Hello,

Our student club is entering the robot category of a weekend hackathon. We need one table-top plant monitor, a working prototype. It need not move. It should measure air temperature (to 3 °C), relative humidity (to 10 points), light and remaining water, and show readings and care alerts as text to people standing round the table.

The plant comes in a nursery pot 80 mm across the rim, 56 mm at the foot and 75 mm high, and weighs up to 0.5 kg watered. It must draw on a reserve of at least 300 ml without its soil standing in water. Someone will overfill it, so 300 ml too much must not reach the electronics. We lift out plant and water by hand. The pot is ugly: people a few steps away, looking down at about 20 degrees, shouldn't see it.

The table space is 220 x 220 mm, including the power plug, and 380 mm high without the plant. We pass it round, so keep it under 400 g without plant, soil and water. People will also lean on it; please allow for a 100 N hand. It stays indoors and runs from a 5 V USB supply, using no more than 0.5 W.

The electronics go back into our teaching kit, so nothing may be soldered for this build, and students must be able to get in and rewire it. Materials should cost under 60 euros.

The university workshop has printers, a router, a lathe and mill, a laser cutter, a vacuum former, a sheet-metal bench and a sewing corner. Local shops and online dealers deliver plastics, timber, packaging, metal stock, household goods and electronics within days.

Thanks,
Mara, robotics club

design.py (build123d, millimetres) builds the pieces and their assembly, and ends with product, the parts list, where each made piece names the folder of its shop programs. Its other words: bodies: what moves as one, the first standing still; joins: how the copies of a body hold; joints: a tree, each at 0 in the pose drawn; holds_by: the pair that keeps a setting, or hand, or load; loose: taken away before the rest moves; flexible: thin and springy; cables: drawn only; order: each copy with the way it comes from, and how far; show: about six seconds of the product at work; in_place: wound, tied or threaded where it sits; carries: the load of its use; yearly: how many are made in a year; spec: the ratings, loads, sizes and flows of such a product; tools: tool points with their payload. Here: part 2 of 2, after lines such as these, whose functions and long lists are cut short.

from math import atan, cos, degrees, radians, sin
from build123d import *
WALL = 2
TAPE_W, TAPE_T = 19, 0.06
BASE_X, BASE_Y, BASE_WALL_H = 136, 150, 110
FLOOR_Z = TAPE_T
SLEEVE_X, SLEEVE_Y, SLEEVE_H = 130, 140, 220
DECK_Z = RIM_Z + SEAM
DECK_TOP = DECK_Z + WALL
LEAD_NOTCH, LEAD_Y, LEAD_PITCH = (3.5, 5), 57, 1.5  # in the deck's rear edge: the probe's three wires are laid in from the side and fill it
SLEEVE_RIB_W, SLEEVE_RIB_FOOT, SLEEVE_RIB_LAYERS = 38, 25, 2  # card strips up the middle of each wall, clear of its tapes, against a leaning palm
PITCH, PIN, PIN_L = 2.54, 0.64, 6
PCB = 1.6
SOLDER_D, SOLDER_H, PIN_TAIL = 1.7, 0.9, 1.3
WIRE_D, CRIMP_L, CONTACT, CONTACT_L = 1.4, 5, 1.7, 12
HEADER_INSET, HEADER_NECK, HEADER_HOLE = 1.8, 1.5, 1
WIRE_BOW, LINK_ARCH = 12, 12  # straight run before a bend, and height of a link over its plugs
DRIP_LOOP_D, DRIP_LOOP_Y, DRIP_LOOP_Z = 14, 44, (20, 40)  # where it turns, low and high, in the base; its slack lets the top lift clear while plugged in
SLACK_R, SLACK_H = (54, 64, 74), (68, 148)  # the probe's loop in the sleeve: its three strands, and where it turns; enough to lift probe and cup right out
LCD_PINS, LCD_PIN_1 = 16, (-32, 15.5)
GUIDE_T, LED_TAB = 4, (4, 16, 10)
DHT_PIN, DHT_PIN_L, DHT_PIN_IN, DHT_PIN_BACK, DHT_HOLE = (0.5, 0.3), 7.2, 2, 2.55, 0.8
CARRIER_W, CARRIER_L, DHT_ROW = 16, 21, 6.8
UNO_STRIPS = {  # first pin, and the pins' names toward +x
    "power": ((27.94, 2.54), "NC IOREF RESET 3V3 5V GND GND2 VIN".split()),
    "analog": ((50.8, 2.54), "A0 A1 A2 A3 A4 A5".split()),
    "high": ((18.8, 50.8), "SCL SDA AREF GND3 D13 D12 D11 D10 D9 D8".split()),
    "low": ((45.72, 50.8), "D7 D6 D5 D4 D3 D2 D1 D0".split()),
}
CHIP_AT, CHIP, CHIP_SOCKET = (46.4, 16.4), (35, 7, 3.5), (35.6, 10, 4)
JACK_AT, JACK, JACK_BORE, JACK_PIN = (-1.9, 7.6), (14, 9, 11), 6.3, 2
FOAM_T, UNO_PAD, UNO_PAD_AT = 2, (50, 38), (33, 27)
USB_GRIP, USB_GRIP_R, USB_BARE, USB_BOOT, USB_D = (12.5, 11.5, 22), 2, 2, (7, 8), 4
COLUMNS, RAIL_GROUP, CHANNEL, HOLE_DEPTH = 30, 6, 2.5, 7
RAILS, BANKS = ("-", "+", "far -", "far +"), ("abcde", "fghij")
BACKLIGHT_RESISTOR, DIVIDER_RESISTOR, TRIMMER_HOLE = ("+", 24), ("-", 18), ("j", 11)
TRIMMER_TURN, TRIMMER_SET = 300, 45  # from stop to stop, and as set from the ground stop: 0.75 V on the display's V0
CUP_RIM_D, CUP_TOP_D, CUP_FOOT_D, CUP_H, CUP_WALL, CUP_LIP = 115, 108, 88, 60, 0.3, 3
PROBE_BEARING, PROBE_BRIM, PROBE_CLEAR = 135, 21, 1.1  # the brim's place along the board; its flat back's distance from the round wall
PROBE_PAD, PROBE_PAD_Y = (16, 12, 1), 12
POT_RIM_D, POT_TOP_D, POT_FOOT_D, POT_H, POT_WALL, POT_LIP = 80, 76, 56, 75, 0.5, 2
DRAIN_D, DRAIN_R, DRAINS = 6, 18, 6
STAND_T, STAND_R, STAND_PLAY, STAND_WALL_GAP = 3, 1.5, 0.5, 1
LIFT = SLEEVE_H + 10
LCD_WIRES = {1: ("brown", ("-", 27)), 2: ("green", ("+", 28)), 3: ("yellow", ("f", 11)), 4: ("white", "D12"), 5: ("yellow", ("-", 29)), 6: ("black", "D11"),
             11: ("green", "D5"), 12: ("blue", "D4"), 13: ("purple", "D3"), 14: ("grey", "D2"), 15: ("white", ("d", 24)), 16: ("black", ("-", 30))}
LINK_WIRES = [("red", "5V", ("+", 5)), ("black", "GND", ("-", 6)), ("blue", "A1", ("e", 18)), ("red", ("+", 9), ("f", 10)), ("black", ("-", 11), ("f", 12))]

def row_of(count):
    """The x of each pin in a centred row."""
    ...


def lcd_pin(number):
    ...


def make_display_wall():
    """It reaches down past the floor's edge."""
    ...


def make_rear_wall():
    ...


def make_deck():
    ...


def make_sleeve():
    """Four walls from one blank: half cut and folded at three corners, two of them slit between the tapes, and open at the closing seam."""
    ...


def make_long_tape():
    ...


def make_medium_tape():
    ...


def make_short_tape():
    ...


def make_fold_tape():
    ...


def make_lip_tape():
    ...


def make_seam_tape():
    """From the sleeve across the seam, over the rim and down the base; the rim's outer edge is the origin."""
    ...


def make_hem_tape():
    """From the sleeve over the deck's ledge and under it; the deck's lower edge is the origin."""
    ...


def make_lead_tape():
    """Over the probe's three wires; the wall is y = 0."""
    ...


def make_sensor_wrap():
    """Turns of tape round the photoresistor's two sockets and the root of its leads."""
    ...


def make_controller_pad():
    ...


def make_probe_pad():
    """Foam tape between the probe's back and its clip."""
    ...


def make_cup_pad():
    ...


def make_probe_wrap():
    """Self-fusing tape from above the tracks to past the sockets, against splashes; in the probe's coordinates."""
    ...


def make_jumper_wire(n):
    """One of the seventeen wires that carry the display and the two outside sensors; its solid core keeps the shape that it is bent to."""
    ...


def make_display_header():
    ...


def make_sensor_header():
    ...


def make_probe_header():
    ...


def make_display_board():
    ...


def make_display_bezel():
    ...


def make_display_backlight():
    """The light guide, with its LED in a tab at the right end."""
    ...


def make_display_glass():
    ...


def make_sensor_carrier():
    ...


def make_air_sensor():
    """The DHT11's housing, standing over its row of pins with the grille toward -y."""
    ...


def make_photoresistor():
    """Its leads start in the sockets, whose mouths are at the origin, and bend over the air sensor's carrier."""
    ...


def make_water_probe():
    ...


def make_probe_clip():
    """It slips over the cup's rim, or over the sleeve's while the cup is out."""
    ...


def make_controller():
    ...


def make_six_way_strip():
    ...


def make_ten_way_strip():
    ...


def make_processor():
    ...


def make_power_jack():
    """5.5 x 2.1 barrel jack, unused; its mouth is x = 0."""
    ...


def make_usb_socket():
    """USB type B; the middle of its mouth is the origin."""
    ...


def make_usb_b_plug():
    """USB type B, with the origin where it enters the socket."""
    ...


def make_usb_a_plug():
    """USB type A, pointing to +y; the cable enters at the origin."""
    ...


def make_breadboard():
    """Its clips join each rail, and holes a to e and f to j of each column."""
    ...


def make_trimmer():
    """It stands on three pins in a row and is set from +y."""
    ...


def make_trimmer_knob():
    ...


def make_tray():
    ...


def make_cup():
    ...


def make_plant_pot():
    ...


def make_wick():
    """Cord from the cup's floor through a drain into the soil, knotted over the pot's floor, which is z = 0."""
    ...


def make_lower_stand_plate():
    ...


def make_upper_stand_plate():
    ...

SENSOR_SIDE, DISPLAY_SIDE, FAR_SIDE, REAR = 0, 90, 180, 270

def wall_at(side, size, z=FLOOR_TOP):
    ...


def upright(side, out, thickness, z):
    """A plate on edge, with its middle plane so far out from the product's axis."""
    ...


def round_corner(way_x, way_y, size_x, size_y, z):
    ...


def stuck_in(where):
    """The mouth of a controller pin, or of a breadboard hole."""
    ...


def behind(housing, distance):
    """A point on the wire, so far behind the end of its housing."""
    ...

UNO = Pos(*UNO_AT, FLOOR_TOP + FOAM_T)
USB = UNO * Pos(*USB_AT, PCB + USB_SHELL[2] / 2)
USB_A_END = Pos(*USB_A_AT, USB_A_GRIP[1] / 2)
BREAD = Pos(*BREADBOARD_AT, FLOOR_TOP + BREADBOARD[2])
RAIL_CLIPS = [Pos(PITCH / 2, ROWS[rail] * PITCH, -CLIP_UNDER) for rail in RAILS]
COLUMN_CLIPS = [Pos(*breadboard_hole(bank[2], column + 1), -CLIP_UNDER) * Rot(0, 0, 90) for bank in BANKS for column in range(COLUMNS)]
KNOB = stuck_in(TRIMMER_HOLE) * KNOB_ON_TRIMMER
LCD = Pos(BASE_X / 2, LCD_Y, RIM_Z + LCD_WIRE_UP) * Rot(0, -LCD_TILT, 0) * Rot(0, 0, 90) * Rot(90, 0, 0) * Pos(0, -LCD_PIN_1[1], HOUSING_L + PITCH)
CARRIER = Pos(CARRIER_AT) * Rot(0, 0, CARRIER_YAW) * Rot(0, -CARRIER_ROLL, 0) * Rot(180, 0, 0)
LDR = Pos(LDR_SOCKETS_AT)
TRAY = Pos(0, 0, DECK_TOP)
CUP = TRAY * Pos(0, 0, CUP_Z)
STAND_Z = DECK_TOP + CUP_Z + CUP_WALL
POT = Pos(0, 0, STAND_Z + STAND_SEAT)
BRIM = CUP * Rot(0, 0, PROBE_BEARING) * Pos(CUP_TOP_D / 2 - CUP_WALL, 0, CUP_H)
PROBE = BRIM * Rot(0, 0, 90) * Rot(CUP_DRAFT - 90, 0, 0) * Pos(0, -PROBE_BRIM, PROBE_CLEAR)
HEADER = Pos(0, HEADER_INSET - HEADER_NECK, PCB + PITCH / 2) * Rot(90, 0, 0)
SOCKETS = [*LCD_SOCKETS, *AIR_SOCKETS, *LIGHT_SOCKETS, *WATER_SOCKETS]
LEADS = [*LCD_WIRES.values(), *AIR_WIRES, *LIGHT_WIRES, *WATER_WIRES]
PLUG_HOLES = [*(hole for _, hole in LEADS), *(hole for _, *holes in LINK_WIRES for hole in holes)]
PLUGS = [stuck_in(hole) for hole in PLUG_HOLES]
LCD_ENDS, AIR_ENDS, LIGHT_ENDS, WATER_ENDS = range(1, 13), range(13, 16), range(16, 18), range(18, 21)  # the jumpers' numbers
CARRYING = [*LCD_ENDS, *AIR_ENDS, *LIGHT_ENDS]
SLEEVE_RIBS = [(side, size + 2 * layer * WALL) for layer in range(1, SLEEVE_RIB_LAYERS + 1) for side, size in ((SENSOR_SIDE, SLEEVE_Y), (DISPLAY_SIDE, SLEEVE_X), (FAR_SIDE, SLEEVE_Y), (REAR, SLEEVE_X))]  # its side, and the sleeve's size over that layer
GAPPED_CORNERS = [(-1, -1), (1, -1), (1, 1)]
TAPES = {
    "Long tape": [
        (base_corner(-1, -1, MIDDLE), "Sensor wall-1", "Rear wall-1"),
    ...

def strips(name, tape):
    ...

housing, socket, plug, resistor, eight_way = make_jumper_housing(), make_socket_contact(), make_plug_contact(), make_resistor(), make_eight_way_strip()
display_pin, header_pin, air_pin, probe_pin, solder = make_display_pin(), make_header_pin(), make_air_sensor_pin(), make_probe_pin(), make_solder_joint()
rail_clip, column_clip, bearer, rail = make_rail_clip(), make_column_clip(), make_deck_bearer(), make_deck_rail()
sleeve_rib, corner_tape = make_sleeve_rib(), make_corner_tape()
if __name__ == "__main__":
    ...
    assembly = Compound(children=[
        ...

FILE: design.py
        wall_at(DISPLAY_SIDE, BASE_X, FLOOR_Z) * make_display_wall(),  # Display wall-1
        wall_at(REAR, BASE_X) * make_rear_wall(),  # Rear wall-1
        Pos(0, 0, DECK_Z) * make_deck(),  # Deck-1
        Pos(0, 0, DECK_TOP) * make_sleeve(),  # Sleeve-1
        *[wall_at(side, size, DECK_TOP + SLEEVE_RIB_FOOT) * sleeve_rib for side, size in SLEEVE_RIBS],  # Sleeve rib
        *strips("Long tape", make_long_tape()),  # Long tape
        *strips("Medium tape", make_medium_tape()),  # Medium tape
        *strips("Short tape", make_short_tape()),  # Short tape
        *strips("Fold tape", make_fold_tape()),  # Fold tape
        *strips("Lip tape", make_lip_tape()),  # Lip tape
        *strips("Hem tape", make_hem_tape()),  # Hem tape
        *strips("Lead tape", make_lead_tape()),  # Lead tape
        *strips("Seam tape", make_seam_tape()),  # Seam tape
        *[round_corner(x, y, SLEEVE_X - 2 * (WALL + TAPE_T), SLEEVE_Y - 2 * (WALL + TAPE_T), DECK_TOP + SLEEVE_H / 2) * corner_tape for x, y in GAPPED_CORNERS],  # Corner tape
        UNO * Pos(*UNO_PAD_AT, -FOAM_T) * make_controller_pad(),  # Controller pad-1
        UNO * make_controller(),  # Controller-1
        UNO * Pos(*UNO_STRIPS["analog"][0], PCB) * make_six_way_strip(),  # Six-way strip-1
        UNO * Pos(*UNO_STRIPS["power"][0], PCB) * eight_way,  # Eight-way strip-1
        UNO * Pos(*UNO_STRIPS["low"][0], PCB) * eight_way,  # Eight-way strip-2
        UNO * Pos(*UNO_STRIPS["high"][0], PCB) * make_ten_way_strip(),  # Ten-way strip-1
        UNO * Pos(*CHIP_AT, PCB) * make_processor(),  # Processor-1
        UNO * Pos(*JACK_AT, PCB) * make_power_jack(),  # Power jack-1
        USB * make_usb_socket(),  # USB socket-1
        USB * make_usb_b_plug(),  # USB B plug-1
        USB_A_END * make_usb_a_plug(),  # USB A plug-1
        BREAD * make_breadboard(),  # Breadboard-1
        *[BREAD * place * rail_clip for place in RAIL_CLIPS],  # Rail clip
        *[BREAD * place * column_clip for place in COLUMN_CLIPS],  # Column clip
        stuck_in(BACKLIGHT_RESISTOR) * resistor,  # Backlight resistor-1
        stuck_in(DIVIDER_RESISTOR) * resistor,  # Divider resistor-1
        stuck_in(TRIMMER_HOLE) * make_trimmer(),  # Trimmer-1
        KNOB * make_trimmer_knob(),  # Trimmer knob-1
        *[place * housing for place in SOCKETS + PLUGS],  # Jumper housing
        *[place * socket for place in SOCKETS],  # Socket contact
        *[place * plug for place in PLUGS],  # Plug contact
        make_jumper_wire(1),  # Jumper wire 1-1
        make_jumper_wire(2),  # Jumper wire 2-1
        make_jumper_wire(3),  # Jumper wire 3-1
        make_jumper_wire(4),  # Jumper wire 4-1
        make_jumper_wire(5),  # Jumper wire 5-1
        make_jumper_wire(6),  # Jumper wire 6-1
        make_jumper_wire(7),  # Jumper wire 7-1
        make_jumper_wire(8),  # Jumper wire 8-1
        make_jumper_wire(9),  # Jumper wire 9-1
        make_jumper_wire(10),  # Jumper wire 10-1
        make_jumper_wire(11),  # Jumper wire 11-1
        make_jumper_wire(12),  # Jumper wire 12-1
        make_jumper_wire(13),  # Jumper wire 13-1
        make_jumper_wire(14),  # Jumper wire 14-1
        make_jumper_wire(15),  # Jumper wire 15-1
        make_jumper_wire(16),  # Jumper wire 16-1
        make_jumper_wire(17),  # Jumper wire 17-1
        LCD * make_display_board(),  # Display board-1
        LCD * Pos(0, 0, PCB) * make_display_backlight(),  # Display backlight-1
        LCD * Pos(0, 0, PCB + GUIDE_T) * make_display_glass(),  # Display glass-1
        LCD * Pos(0, 0, PCB) * make_display_bezel(),  # Display bezel-1
        LCD * Pos(*lcd_pin((LCD_PINS + 1) / 2), -PITCH) * make_display_header(),  # Display header-1
        *[LCD * Pos(*lcd_pin(n + 1)) * display_pin for n in range(LCD_PINS)],  # Display pin
        CARRIER * make_sensor_carrier(),  # Sensor carrier-1
        CARRIER * Pos(0, DHT_ROW, DHT_PIN_L - PIN_TAIL) * make_air_sensor(),  # Air sensor-1
        *[CARRIER * Pos(x, DHT_ROW) * air_pin for x in row_of(4)],  # Air sensor pin
        CARRIER * HEADER * make_sensor_header(),  # Sensor header-1
        *[CARRIER * Pos(x, HEADER_INSET) * header_pin for x in row_of(3)],  # Header pin
        *[CARRIER * Pos(x, y) * solder for y, pins in ((HEADER_INSET, 3), (DHT_ROW, 4)) for x in row_of(pins)],  # Solder joint
        LDR * make_photoresistor(),  # Photoresistor-1
        LDR * make_sensor_wrap(),  # Sensor wrap-1
        TRAY * make_tray(),  # Tray-1
        CUP * make_cup_pad(),  # Cup pad-1
        CUP * make_cup(),  # Cup-1
        PROBE * make_water_probe(),  # Water probe-1
        PROBE * HEADER * make_probe_header(),  # Probe header-1
        *[PROBE * Pos(x, HEADER_INSET) * probe_pin for x in row_of(3)],  # Probe pin
        PROBE * Pos(0, PROBE_PAD_Y) * make_probe_pad(),  # Probe pad-1
        BRIM * Rot(90, 0, 0) * make_probe_clip(),  # Probe clip-1
        PROBE * make_probe_wrap(),  # Probe wrap-1
        upright(SENSOR_SIDE, 0, STAND_T, STAND_Z) * make_lower_stand_plate(),  # Lower stand plate-1
        upright(DISPLAY_SIDE, 0, STAND_T, STAND_Z) * make_upper_stand_plate(),  # Upper stand plate-1
        POT * make_plant_pot(),  # Plant pot-1
        POT * Rot(0, 0, -360 / DRAINS) * Pos(DRAIN_R, 0, POT_WALL) * make_wick(),  # Wick-1
    ])


# Wires

UP, DOWN = [0, 0, 1], [0, 0, -1]


def at(place):
    return [round(v, 2) for v in place.position]


def way(place, direction=(0, 0, 1)):
    return [round(v, 3) for v in (place * Pos(direction)).position - place.position]


def jumper(colour, start, between, end, body="frame"):
    """From the crimp in one housing, on that body, through points with their directions, down into the crimp in the other."""
    stops = [*[(body, behind(start, z), way(start)) for z in (-CRIMP_L, 0)], *between, *[("frame", behind(end, z), DOWN) for z in (0, -CRIMP_L)]]
    return {"d": WIRE_D, "finish": f"{colour} plastic", "through": [[on, [round(v, 2) for v in point], direction] for on, point, direction in stops]}


def half_turn(start, end, z, direction):
    """Start, middle and end of a half circle between two upright strands, which sets off at height z in this direction."""
    a, b = Vector(start.X, start.Y, z), Vector(end.X, end.Y, z)
    middle = (a + b) / 2 + Vector(direction) * (b - a).length / 2
    return [(a, direction), (middle, [round(v, 3) for v in (b - a).normalized()]), (b, [-v for v in direction])]


def water_wire(n, strand):
    """Out of the probe's wrap, round a slack loop over the tray, under the tapes down the rear wall, through the deck's notch and round a drip loop."""
    socket, plug, corner = SOCKETS[n - 1], PLUGS[n - 1], Rot(0, 0, PROBE_BEARING) * Pos(0, -strand * LEAD_PITCH)
    (sag, crest), (low, high) = [DECK_TOP + h for h in SLACK_H], DRIP_LOOP_Z
    rising, falling, climbing = [(corner * Pos(r, 0)).position for r in SLACK_R]
    notch = Vector(WALL + WIRE_D / 2 - SLEEVE_X / 2, LEAD_Y + strand * LEAD_PITCH, DECK_Z - WIRE_BOW)
    drip_in, drip_out = [Vector(notch.X + x, DRIP_LOOP_Y + strand * LEAD_PITCH) for x in (0, DRIP_LOOP_D)]
    carried = [(behind(socket, WIRE_BOW / 2), way(socket)), *half_turn(rising, falling, crest, UP)]
    lying = [*half_turn(falling, climbing, sag, DOWN), *half_turn(climbing, notch, crest, UP), (notch, DOWN),
             *half_turn(drip_in, drip_out, low, DOWN), *half_turn(drip_out, plug.position, high, UP)]
    return jumper(LEADS[n - 1][0], socket, [*[("probe", *stop) for stop in carried], *[("frame", *stop) for stop in lying]], plug, "probe")


def link_wire(colour, *holes):
    """An arch between two plugs."""
    start, end = map(stuck_in, holes)
    a, b = behind(start, LINK_ARCH), behind(end, LINK_ARCH)
    return jumper(colour, start, [("frame", (a + b) / 2, [round(v, 3) for v in (b - a).normalized()])], end)


# Product

def copies(name, first, last):
    return [f"{name}-{n}" for n in range(first, last + 1)]


def one_by_one(names, direction, travel):
    return [{"put": [name], "from": direction, "travel": travel} for name in names]


def holder(where):
    """The copy that takes a plug."""
    if isinstance(where, tuple):
        row, column = where
        return f"Rail clip-{RAILS.index(row) + 1}" if row in RAILS else f"Column clip-{column + COLUMNS * (row in BANKS[1])}"
    strip = next(name for name, (_, pins) in UNO_STRIPS.items() if where in pins)
    return {"analog": "Six-way strip-1", "power": "Eight-way strip-1", "low": "Eight-way strip-2", "high": "Ten-way strip-1"}[strip]


def plugging(ends):
    """Steps that push these sockets onto their pins."""
    return [{"put": [f"Jumper housing-{n}", f"Socket contact-{n}"], "from": way(SOCKETS[n - 1]), "travel": 20} for n in ends]


def seating(ends):
    """Steps that push these plugs into the controller and the breadboard."""
    return [{"put": [f"Jumper housing-{len(SOCKETS) + n}", f"Plug contact-{n}"], "from": UP, "travel": 120} for n in ends]


def taping(stage):
    """Steps that press on the strips of the base, of the sleeve, of the seam between them, or over the probe's lead."""
    steps = []
    for name, places in TAPES.items():
        for n, (place, *joined) in enumerate(places, 1):
            if stage == ({"Seam tape": "seam", "Lead tape": "lead"}.get(name) or ("sleeve" if "Sleeve-1" in joined else "base")):
                outward = {"Seam tape": (0, -1, 2), "Hem tape": (0, -1, -1), "Lip tape": (-1, 1, 0)}.get(name, (1, -1, 0))
                route = {"path": [[WIRE_BOW, 0, 0], [0, 0, LIFT]]} if stage == "lead" else {"from": way(place, outward), "travel": 40}
                steps.append({"put": [f"{name}-{n}"], **route})
    return steps


def card(folder, finish, **more):
    return {"folder": folder, "material": "card", "finish": finish, **more}


def bought(name, finish, grams, **more):
    return {"bought": name, "finish": finish, "grams": grams, **more}


WHITE, BROWN, DARK, BLACK, TIN = "#f0efec card", "#bd975f card", "#121214 card", "black plastic", "tin"
UNO_UNIT = "Arduino Uno R3 controller board, 5 V, with USB socket and 500 mA resettable fuse"
LCD_UNIT = "LCD 1602 display module 5 V with LED backlight and 16-pin header"
DHT_UNIT = "DHT11 temperature and humidity sensor module 5 V 1.5 mA, with pull-up and 3-pin header"
PROBE_UNIT = "water level sensor module 5 V 20 mA, 62 x 20, analog output, with 3-pin header"
TRIMMER_UNIT = "trimmer potentiometer 10 k, carbon track, 9.5 mm square, side adjust, with slotted knob"
JUMPER_UNIT = "crimped end of a 2.54 mm jumper wire"
BREAD_UNIT = "solderless breadboard, 400 points, self-adhesive"
FOAM_TAPE = "double-sided foam tape 2 mm"
CONTROLLER = ["Controller-1", "Six-way strip-1", "Eight-way strip-1", "Eight-way strip-2", "Ten-way strip-1", "Processor-1", "Power jack-1", "USB socket-1"]
CLIPS = [*copies("Rail clip", 1, len(RAIL_CLIPS)), *copies("Column clip", 1, len(COLUMN_CLIPS))]
DISPLAY = ["Display board-1", "Display backlight-1", "Display glass-1", "Display bezel-1", "Display header-1", *copies("Display pin", 1, LCD_PINS)]
AIR_PINS, CARRIER_PINS, PROBE_PINS, CARRIER_SOLDER = copies("Air sensor pin", 1, 4), copies("Header pin", 1, 3), copies("Probe pin", 1, 3), copies("Solder joint", 1, 7)
AIR_MODULE = ["Sensor carrier-1", "Sensor header-1", "Air sensor-1", *CARRIER_PINS, *AIR_PINS, *CARRIER_SOLDER]
PROBE_MODULE = ["Water probe-1", "Probe header-1", *PROBE_PINS]
BEARERS, DECK_RAILS, STAND = copies("Deck bearer", 1, 2), copies("Deck rail", 1, 2), ["Lower stand plate-1", "Upper stand plate-1"]
WALLS = {"Rear wall-1": (REAR, BEARERS), "Sensor wall-1": (SENSOR_SIDE, DECK_RAILS), "Far wall-1": (FAR_SIDE, DECK_RAILS), "Display wall-1": (DISPLAY_SIDE, BEARERS)}  # its side, and the ends that it is set against

product = {
    "name": "Plant monitor",
    "yearly": 1,
    "pieces": {
        "Floor": card("floor", WHITE),
        "Sensor wall": card("sensor_wall", BROWN),
        "Far wall": card("far_wall", BROWN),
        "Display wall": card("display_wall", BROWN),
        "Rear wall": card("rear_wall", BROWN),
        "Deck bearer": card("deck_bearer", DARK),
        "Deck rail": card("deck_rail", DARK),
        "Deck": card("deck", BROWN),
        "Sleeve": card("sleeve", WHITE, inside=DARK),
        "Sleeve rib": card("sleeve_rib", WHITE),
        "Lower stand plate": {"folder": "lower_stand_plate", "material": "acrylic", "finish": "clear"},
        "Upper stand plate": {"folder": "upper_stand_plate", "material": "acrylic", "finish": "clear"},
        "Probe clip": {"folder": "probe_clip", "material": "PET", "finish": "clear", "flexible": True},
        **{name: {"bought": f"clear adhesive tape 19 mm, {name.lower()}", "material": "acetate", "finish": "clear"} for name in TAPES},
        "Corner tape": {"bought": "opaque black adhesive tape 19 mm, corner tape", "material": "acetate", "finish": BLACK},
        "Sensor wrap": {"bought": "clear adhesive tape 19 mm, wound on", "material": "acetate", "finish": "#d5d2cc plastic"},  # five clear turns, drawn as one frosted shell
        "Controller pad": {"bought": f"{FOAM_TAPE}, 50 x 38", "material": "foam", "finish": "white foam"},
        "Probe pad": {"bought": "double-sided foam tape 1 mm, waterproof, 16 x 12", "material": "foam", "finish": "white foam"},
        "Cup pad": {"bought": f"{FOAM_TAPE}, waterproof, 80 mm disc", "material": "foam", "finish": "white foam"},
        "Probe wrap": {"bought": "self-fusing rubber tape 19 mm, wound on", "material": "rubber EPDM", "finish": "black rubber"},  # its turns are drawn as one shell
        "Controller": bought(UNO_UNIT, "#14558f plastic", 14),
        "Six-way strip": bought(UNO_UNIT, BLACK, 0.5),
        "Eight-way strip": bought(UNO_UNIT, BLACK, 0.6),
        "Ten-way strip": bought(UNO_UNIT, BLACK, 0.8),
        "Processor": bought(UNO_UNIT, BLACK, 3.5),
        "Power jack": bought(UNO_UNIT, BLACK, 1.5),
        "USB socket": bought(UNO_UNIT, TIN, 3.5),
        "USB B plug": bought("USB lead 5 V 500 mA, type B plug", "#2b62b0 plastic", 6),
        "USB A plug": bought("USB lead 5 V 500 mA, type A plug", "#2b62b0 plastic", 6),
        "Breadboard": bought(BREAD_UNIT, "white plastic", 26, material="ABS"),
        "Rail clip": bought(BREAD_UNIT, TIN, 1, material="phosphor bronze"),
        "Column clip": bought(BREAD_UNIT, TIN, 0.17, material="phosphor bronze"),
        "Backlight resistor": bought("resistor 220 ohm 0.25 W", "#c9b083 paint", 0.2),
        "Divider resistor": bought("resistor 10 k 0.25 W", "#5f9cc9 paint", 0.2),
        "Trimmer": bought(TRIMMER_UNIT, "#1f5fc0 plastic", 0.8),
        "Trimmer knob": bought(TRIMMER_UNIT, "white plastic", 0.3),
        "Jumper housing": bought(JUMPER_UNIT, BLACK, 0.06),
        "Socket contact": bought(JUMPER_UNIT, TIN, 0.1, material="brass C260"),
        "Plug contact": bought(JUMPER_UNIT, TIN, 0.1, material="brass C260"),
        # A copper core of 0.64 in PVC, drawn as one solid
        **{f"Jumper wire {n}": bought(f"jumper wire 22 AWG, solid core, PVC-insulated, {LEADS[n - 1][0]}", f"{LEADS[n - 1][0]} plastic", 0.6, material="copper", flexible=True) for n in CARRYING},
        "Display board": bought(LCD_UNIT, "#1c6b48 plastic", 9),
        "Display backlight": bought(LCD_UNIT, "#eaa39c plastic", 7),
        "Display glass": bought(LCD_UNIT, "#2a1d1a plastic", 12),  # glass under a polarising film
        "Display bezel": bought(LCD_UNIT, "black paint", 5),
        "Display header": bought(LCD_UNIT, BLACK, 0.4),
        "Display pin": bought(LCD_UNIT, TIN, 0.05, material="brass C260"),
        "Sensor carrier": bought(DHT_UNIT, BLACK, 1, material="FR4"),
        "Air sensor": bought(DHT_UNIT, "#1c92d2 plastic", 1),
        "Air sensor pin": bought(DHT_UNIT, TIN, 0.012, material="brass C260"),
        "Sensor header": bought(DHT_UNIT, BLACK, 0.07),
        "Header pin": bought(DHT_UNIT, TIN, 0.05, material="brass C260"),
        "Solder joint": bought(DHT_UNIT, TIN, 0.007),
        "Water probe": bought(PROBE_UNIT, "red plastic", 3.5, material="FR4"),
        "Probe header": bought(PROBE_UNIT, BLACK, 0.07),
        "Probe pin": bought(PROBE_UNIT, TIN, 0.05, material="brass C260"),
        "Photoresistor": bought("photoresistor GL5528, 5 mm", "#c4aaa0 paint", 0.25),
        "Tray": {"bought": "clear food tub 650 ml, 134 x 124 x 50", "material": "PET", "finish": "clear"},
        "Cup": {"bought": "clear deli cup 350 ml, 115 mm", "material": "PET", "finish": "clear"},
        "Wick": {"bought": "plant wick, braided cord 6 mm", "material": "fabric", "finish": "white fabric"},
        "Plant pot": {"bought": "nursery pot 8 cm", "material": "PP", "finish": "#a4532f plastic"},
    },
    "bodies": {
        "frame": [],
        "knob": ["Trimmer knob-1"],
        "cup": ["Tray-1", "Cup pad-1", "Cup-1", *STAND],
        "probe": [*PROBE_MODULE, "Probe pad-1", "Probe clip-1", "Probe wrap-1", *[f"{part}-{n}" for n in WATER_ENDS for part in ("Jumper housing", "Socket contact")]],
        "plant": ["Plant pot-1", "Wick-1"],
    },
    # "glue" is the adhesive that tape, foam pads and breadboard come with, hot glue on the frame, white glue on the sleeve's ribs, and solvent cement where the stand's plates cross
    # "press" is the grip of spring jaws on a pin, lead or plug, a contact latched in its housing, or a part set in its bought unit; no hole is tight
    "joins": [
        *[[f"{name}-{n}", piece, "glue"] for name, places in TAPES.items() for n, (_, *joined) in enumerate(places, 1) for piece in joined],
        ["Controller pad-1", "Floor-1", "glue"], ["Controller pad-1", "Controller-1", "glue"], ["Breadboard-1", "Floor-1", "glue"],
        *[[plate, "Floor-1", "glue"] for plate in BEARERS + DECK_RAILS],
        *[[wall, plate, "glue"] for wall, (_, plates) in WALLS.items() for plate in plates],
        *[[f"Sleeve rib-{n}", f"Sleeve rib-{n - 4}" if n > 4 else "Sleeve-1", "glue"] for n in range(1, len(SLEEVE_RIBS) + 1)],
        *[[f"Corner tape-{n}", "Sleeve-1", "glue"] for n in range(1, len(GAPPED_CORNERS) + 1)],
        ["Cup pad-1", "Tray-1", "glue"], ["Cup pad-1", "Cup-1", "glue"], [*STAND, "glue"], *[[plate, "Cup-1", "rests"] for plate in STAND],
        ["Probe pad-1", "Probe clip-1", "glue"], ["Probe pad-1", "Water probe-1", "glue"], ["Probe wrap-1", "Water probe-1", "glue"],
        ["Wick-1", "Plant pot-1", "tie"],
        ["USB B plug-1", "USB socket-1", "press"],
        *[[clip, "Breadboard-1", "press"] for clip in CLIPS],
        *[[part, holder((row, column)), "press"] for part, (rail, column) in (("Backlight resistor-1", BACKLIGHT_RESISTOR), ("Divider resistor-1", DIVIDER_RESISTOR)) for row in (rail, "a")],
        *[["Trimmer-1", holder((TRIMMER_HOLE[0], TRIMMER_HOLE[1] + leg)), "press"] for leg in (-1, 0, 1)],
        *[[f"Plug contact-{n}", other, "press"] for n, hole in enumerate(PLUG_HOLES, 1) for other in (holder(hole), f"Jumper housing-{len(SOCKETS) + n}")],
        *[[f"Socket contact-{n}", f"Display pin-{pin}", "press"] for n, pin in zip(LCD_ENDS, LCD_WIRES)],
        *[[f"Jumper wire {n}-1", f"{end} contact-{n}", "crimp"] for n in CARRYING for end in ("Socket", "Plug")],
        *[[f"Socket contact-{n}", pin, "press"] for n, pin in zip([*AIR_ENDS, *WATER_ENDS], CARRIER_PINS + PROBE_PINS)],
        *[[f"Socket contact-{n}", "Photoresistor-1", "press"] for n in LIGHT_ENDS],
        *[[f"Jumper housing-{n}", "Sensor wrap-1", "glue"] for n in LIGHT_ENDS],
        *[[f"Socket contact-{n}", f"Jumper housing-{n}", "press"] for n in range(1, len(SOCKETS) + 1)],
        *[[pin, "Air sensor-1", "press"] for pin in AIR_PINS],
        *[[part, "Controller-1", "solder"] for part in ("Processor-1", "Power jack-1")],
        *[[pin, "Sensor carrier-1", "solder"] for pin in AIR_PINS + CARRIER_PINS + CARRIER_SOLDER],
        *[[pin, "Water probe-1", "solder"] for pin in PROBE_PINS],
        *[[joint, pin, "solder"] for joint, pin in zip(CARRIER_SOLDER, CARRIER_PINS + AIR_PINS)],
    ],
    "joints": [
        {"name": "contrast", "type": "hinge", "on": "frame", "moves": "knob", "at": at(KNOB), "axis": way(KNOB), "range": [TRIMMER_SET - TRIMMER_TURN, TRIMMER_SET], "holds_by": ["Trimmer knob-1", "Trimmer-1"]},
        {"name": "cup", "type": "slide", "on": "frame", "moves": "cup", "at": at(TRAY), "axis": UP, "range": [0, LIFT], "loose": True},
        {"name": "probe", "type": "slide", "on": "cup", "moves": "probe", "at": at(BRIM), "axis": UP, "range": [0, LIFT], "loose": True},
        {"name": "plant", "type": "slide", "on": "cup", "moves": "plant", "at": at(POT), "axis": UP, "range": [0, LIFT], "loose": True},
    ],
    # Supply: one rail, 5 V, 500 mA from USB through the controller's resettable fuse; about 80 mA is drawn. The 5V and GND links feed the breadboard's rails.
    # Display, 11 mA, jumpers 1 to 12: VSS, RW and K to ground, VDD to 5 V, V0 to the trimmer's wiper, RS D12, E D11, data D5 to D2, backlight through 220 ohms.
    # Water probe, 20 mA at most, jumpers 18 to 20: ground, fed from D7 only while it is read, level A0. Its dry and full readings are stored with the water that is used.
    # No motor, brake, fan or stop button: pulling the USB plug turns it off. Jumpers 1 to 17 carry their parts, and so stand among the pieces.
    "cables": [
        *[water_wire(n, strand) for n, strand in zip(WATER_ENDS, (1, 0, -1))],
        *[link_wire(*link) for link in LINK_WIRES],
        {"d": USB_D, "finish": "#2b62b0 plastic", "through": [["frame", at(USB * Pos(-USB_BARE - USB_GRIP[2] - USB_BOOT[1], 0)), [-1, 0, 0]], ["frame", at(USB_A_END), [0, 1, 0]]]},
    ],
    "order": [
        {"put": ["Floor-1"]},
        {"put": ["Controller pad-1"], "from": UP, "travel": 20},
        {"put": CONTROLLER, "from": UP, "travel": 20},
        {"put": ["Breadboard-1", *CLIPS], "from": UP, "travel": 20},
        *one_by_one(BEARERS + DECK_RAILS, UP, 120),
        *[{"put": [wall], "from": way(Rot(0, 0, side), (0, -1, 0)), "travel": 30} for wall, (side, _) in WALLS.items()],
        *taping("base"),  # each strip is drawn as it lies, and comes off the roll flat; the box is tipped for those that pass under it
        *one_by_one(["Backlight resistor-1", "Divider resistor-1"], UP, 120),
        {"put": ["Trimmer-1", "Trimmer knob-1"], "from": UP, "travel": 120},
        *seating(n for n in range(1, len(PLUGS) + 1) if n not in WATER_ENDS),
        {"group": "display", "steps": [{"put": DISPLAY}, *plugging(LCD_ENDS)]},
        {"put": ["@display"], "from": UP, "travel": 60},
        {"group": "air sensor", "steps": [{"put": AIR_MODULE}, *plugging(AIR_ENDS)]},
        {"put": ["@air sensor"], "from": [0, -1, 0], "travel": 60},
        {"group": "light sensor", "steps": [{"put": ["Photoresistor-1"]}, *plugging(LIGHT_ENDS), {"put": ["Sensor wrap-1"], "in_place": "wound"}]},
        {"put": ["@light sensor"], "from": UP, "travel": 60},
        # Each wire comes crimped to its two ends, is plugged in with them, and is then bent over the rim
        *[{"put": [f"Jumper wire {n}-1"], "in_place": "threaded"} for n in CARRYING],
        {"group": "probe", "steps": [
            {"put": PROBE_MODULE},
            *plugging(WATER_ENDS),
            *one_by_one(["Probe pad-1", "Probe clip-1"], way(PROBE, DOWN), 20),
            {"put": ["Probe wrap-1"], "in_place": "wound"}]},
        {"group": "cup", "steps": [{"put": ["Tray-1"]}, *one_by_one(["Cup pad-1", "Cup-1"], UP, CUP_H)]},
        # Until the cup is in, the probe hangs on the sleeve's rim; its wires, their plugs still free, go down inside and are laid into the deck's notch from the side
        {"group": "top", "steps": [
            {"put": ["Deck-1"]},
            {"put": ["Sleeve-1"], "from": UP, "travel": 30},
            *[{"put": [f"Sleeve rib-{n}"], "from": way(Rot(0, 0, side), (0, -1, 0)), "travel": 30} for n, (side, _) in enumerate(SLEEVE_RIBS, 1)],
            *taping("sleeve"),
            *[{"put": [f"Corner tape-{n}"], "path": [[-x * WIRE_BOW, -y * WIRE_BOW, 0], [0, 0, LIFT]]} for n, (x, y) in enumerate(GAPPED_CORNERS, 1)],
            *taping("lead"),
            *one_by_one(["@cup", "@probe"], UP, LIFT)]},
        *seating(WATER_ENDS),  # with the top held over the base
        {"put": ["@top"], "from": UP, "travel": 120},
        *taping("seam"),
        {"put": ["USB B plug-1"], "from": [-1, 0, 0], "travel": 40},
        {"put": ["USB A plug-1"], "from": UP, "travel": 30},
        {"group": "stand", "steps": [{"put": STAND[:1]}, {"put": STAND[1:], "from": UP, "travel": 150}]},
        {"group": "plant", "steps": [{"put": ["Plant pot-1"]}, {"put": ["Wick-1"], "in_place": "threaded"}]},
        *one_by_one(["@stand", "@plant"], UP, LIFT),
    ],
    "show": [
        {"move": {"plant": LIFT, "probe": LIFT}, "seconds": 1.2},
        {"move": {"cup": LIFT, "plant": 0, "probe": 0}, "seconds": 1.2},
        {"move": {"cup": 0}, "seconds": 1.4},
        {"light": True, "seconds": 1},
        {"move": {"contrast": TRIMMER_SET - TRIMMER_TURN}, "seconds": 0.7},
        {"move": {"contrast": 0}, "seconds": 0.7},
    ],
    "tools": [{"on": STAND[0], "at": at(POT), "payload_kg": 0.5}],  # it has no hand or tool: this is where the plant stands
    "carries": [{"on": STAND, "newtons": 5}, {"on": ["Cup-1"], "newtons": 8}],  # the plant; water to the brims of cup and tray
    # The mass is an estimate, in corrugated board: 280 g empty, 20 g for the USB lead and 85 g for tray, cup, stand, pot and wick. Solid card adds 285 g.
    # The load is a hand that leans on the sleeve.
    "spec": {"grams": 385, "volts": 5, "watts": 0.5, "loads": [{"on": "Sleeve-1", "newtons": 100, "way": DOWN}]},
}
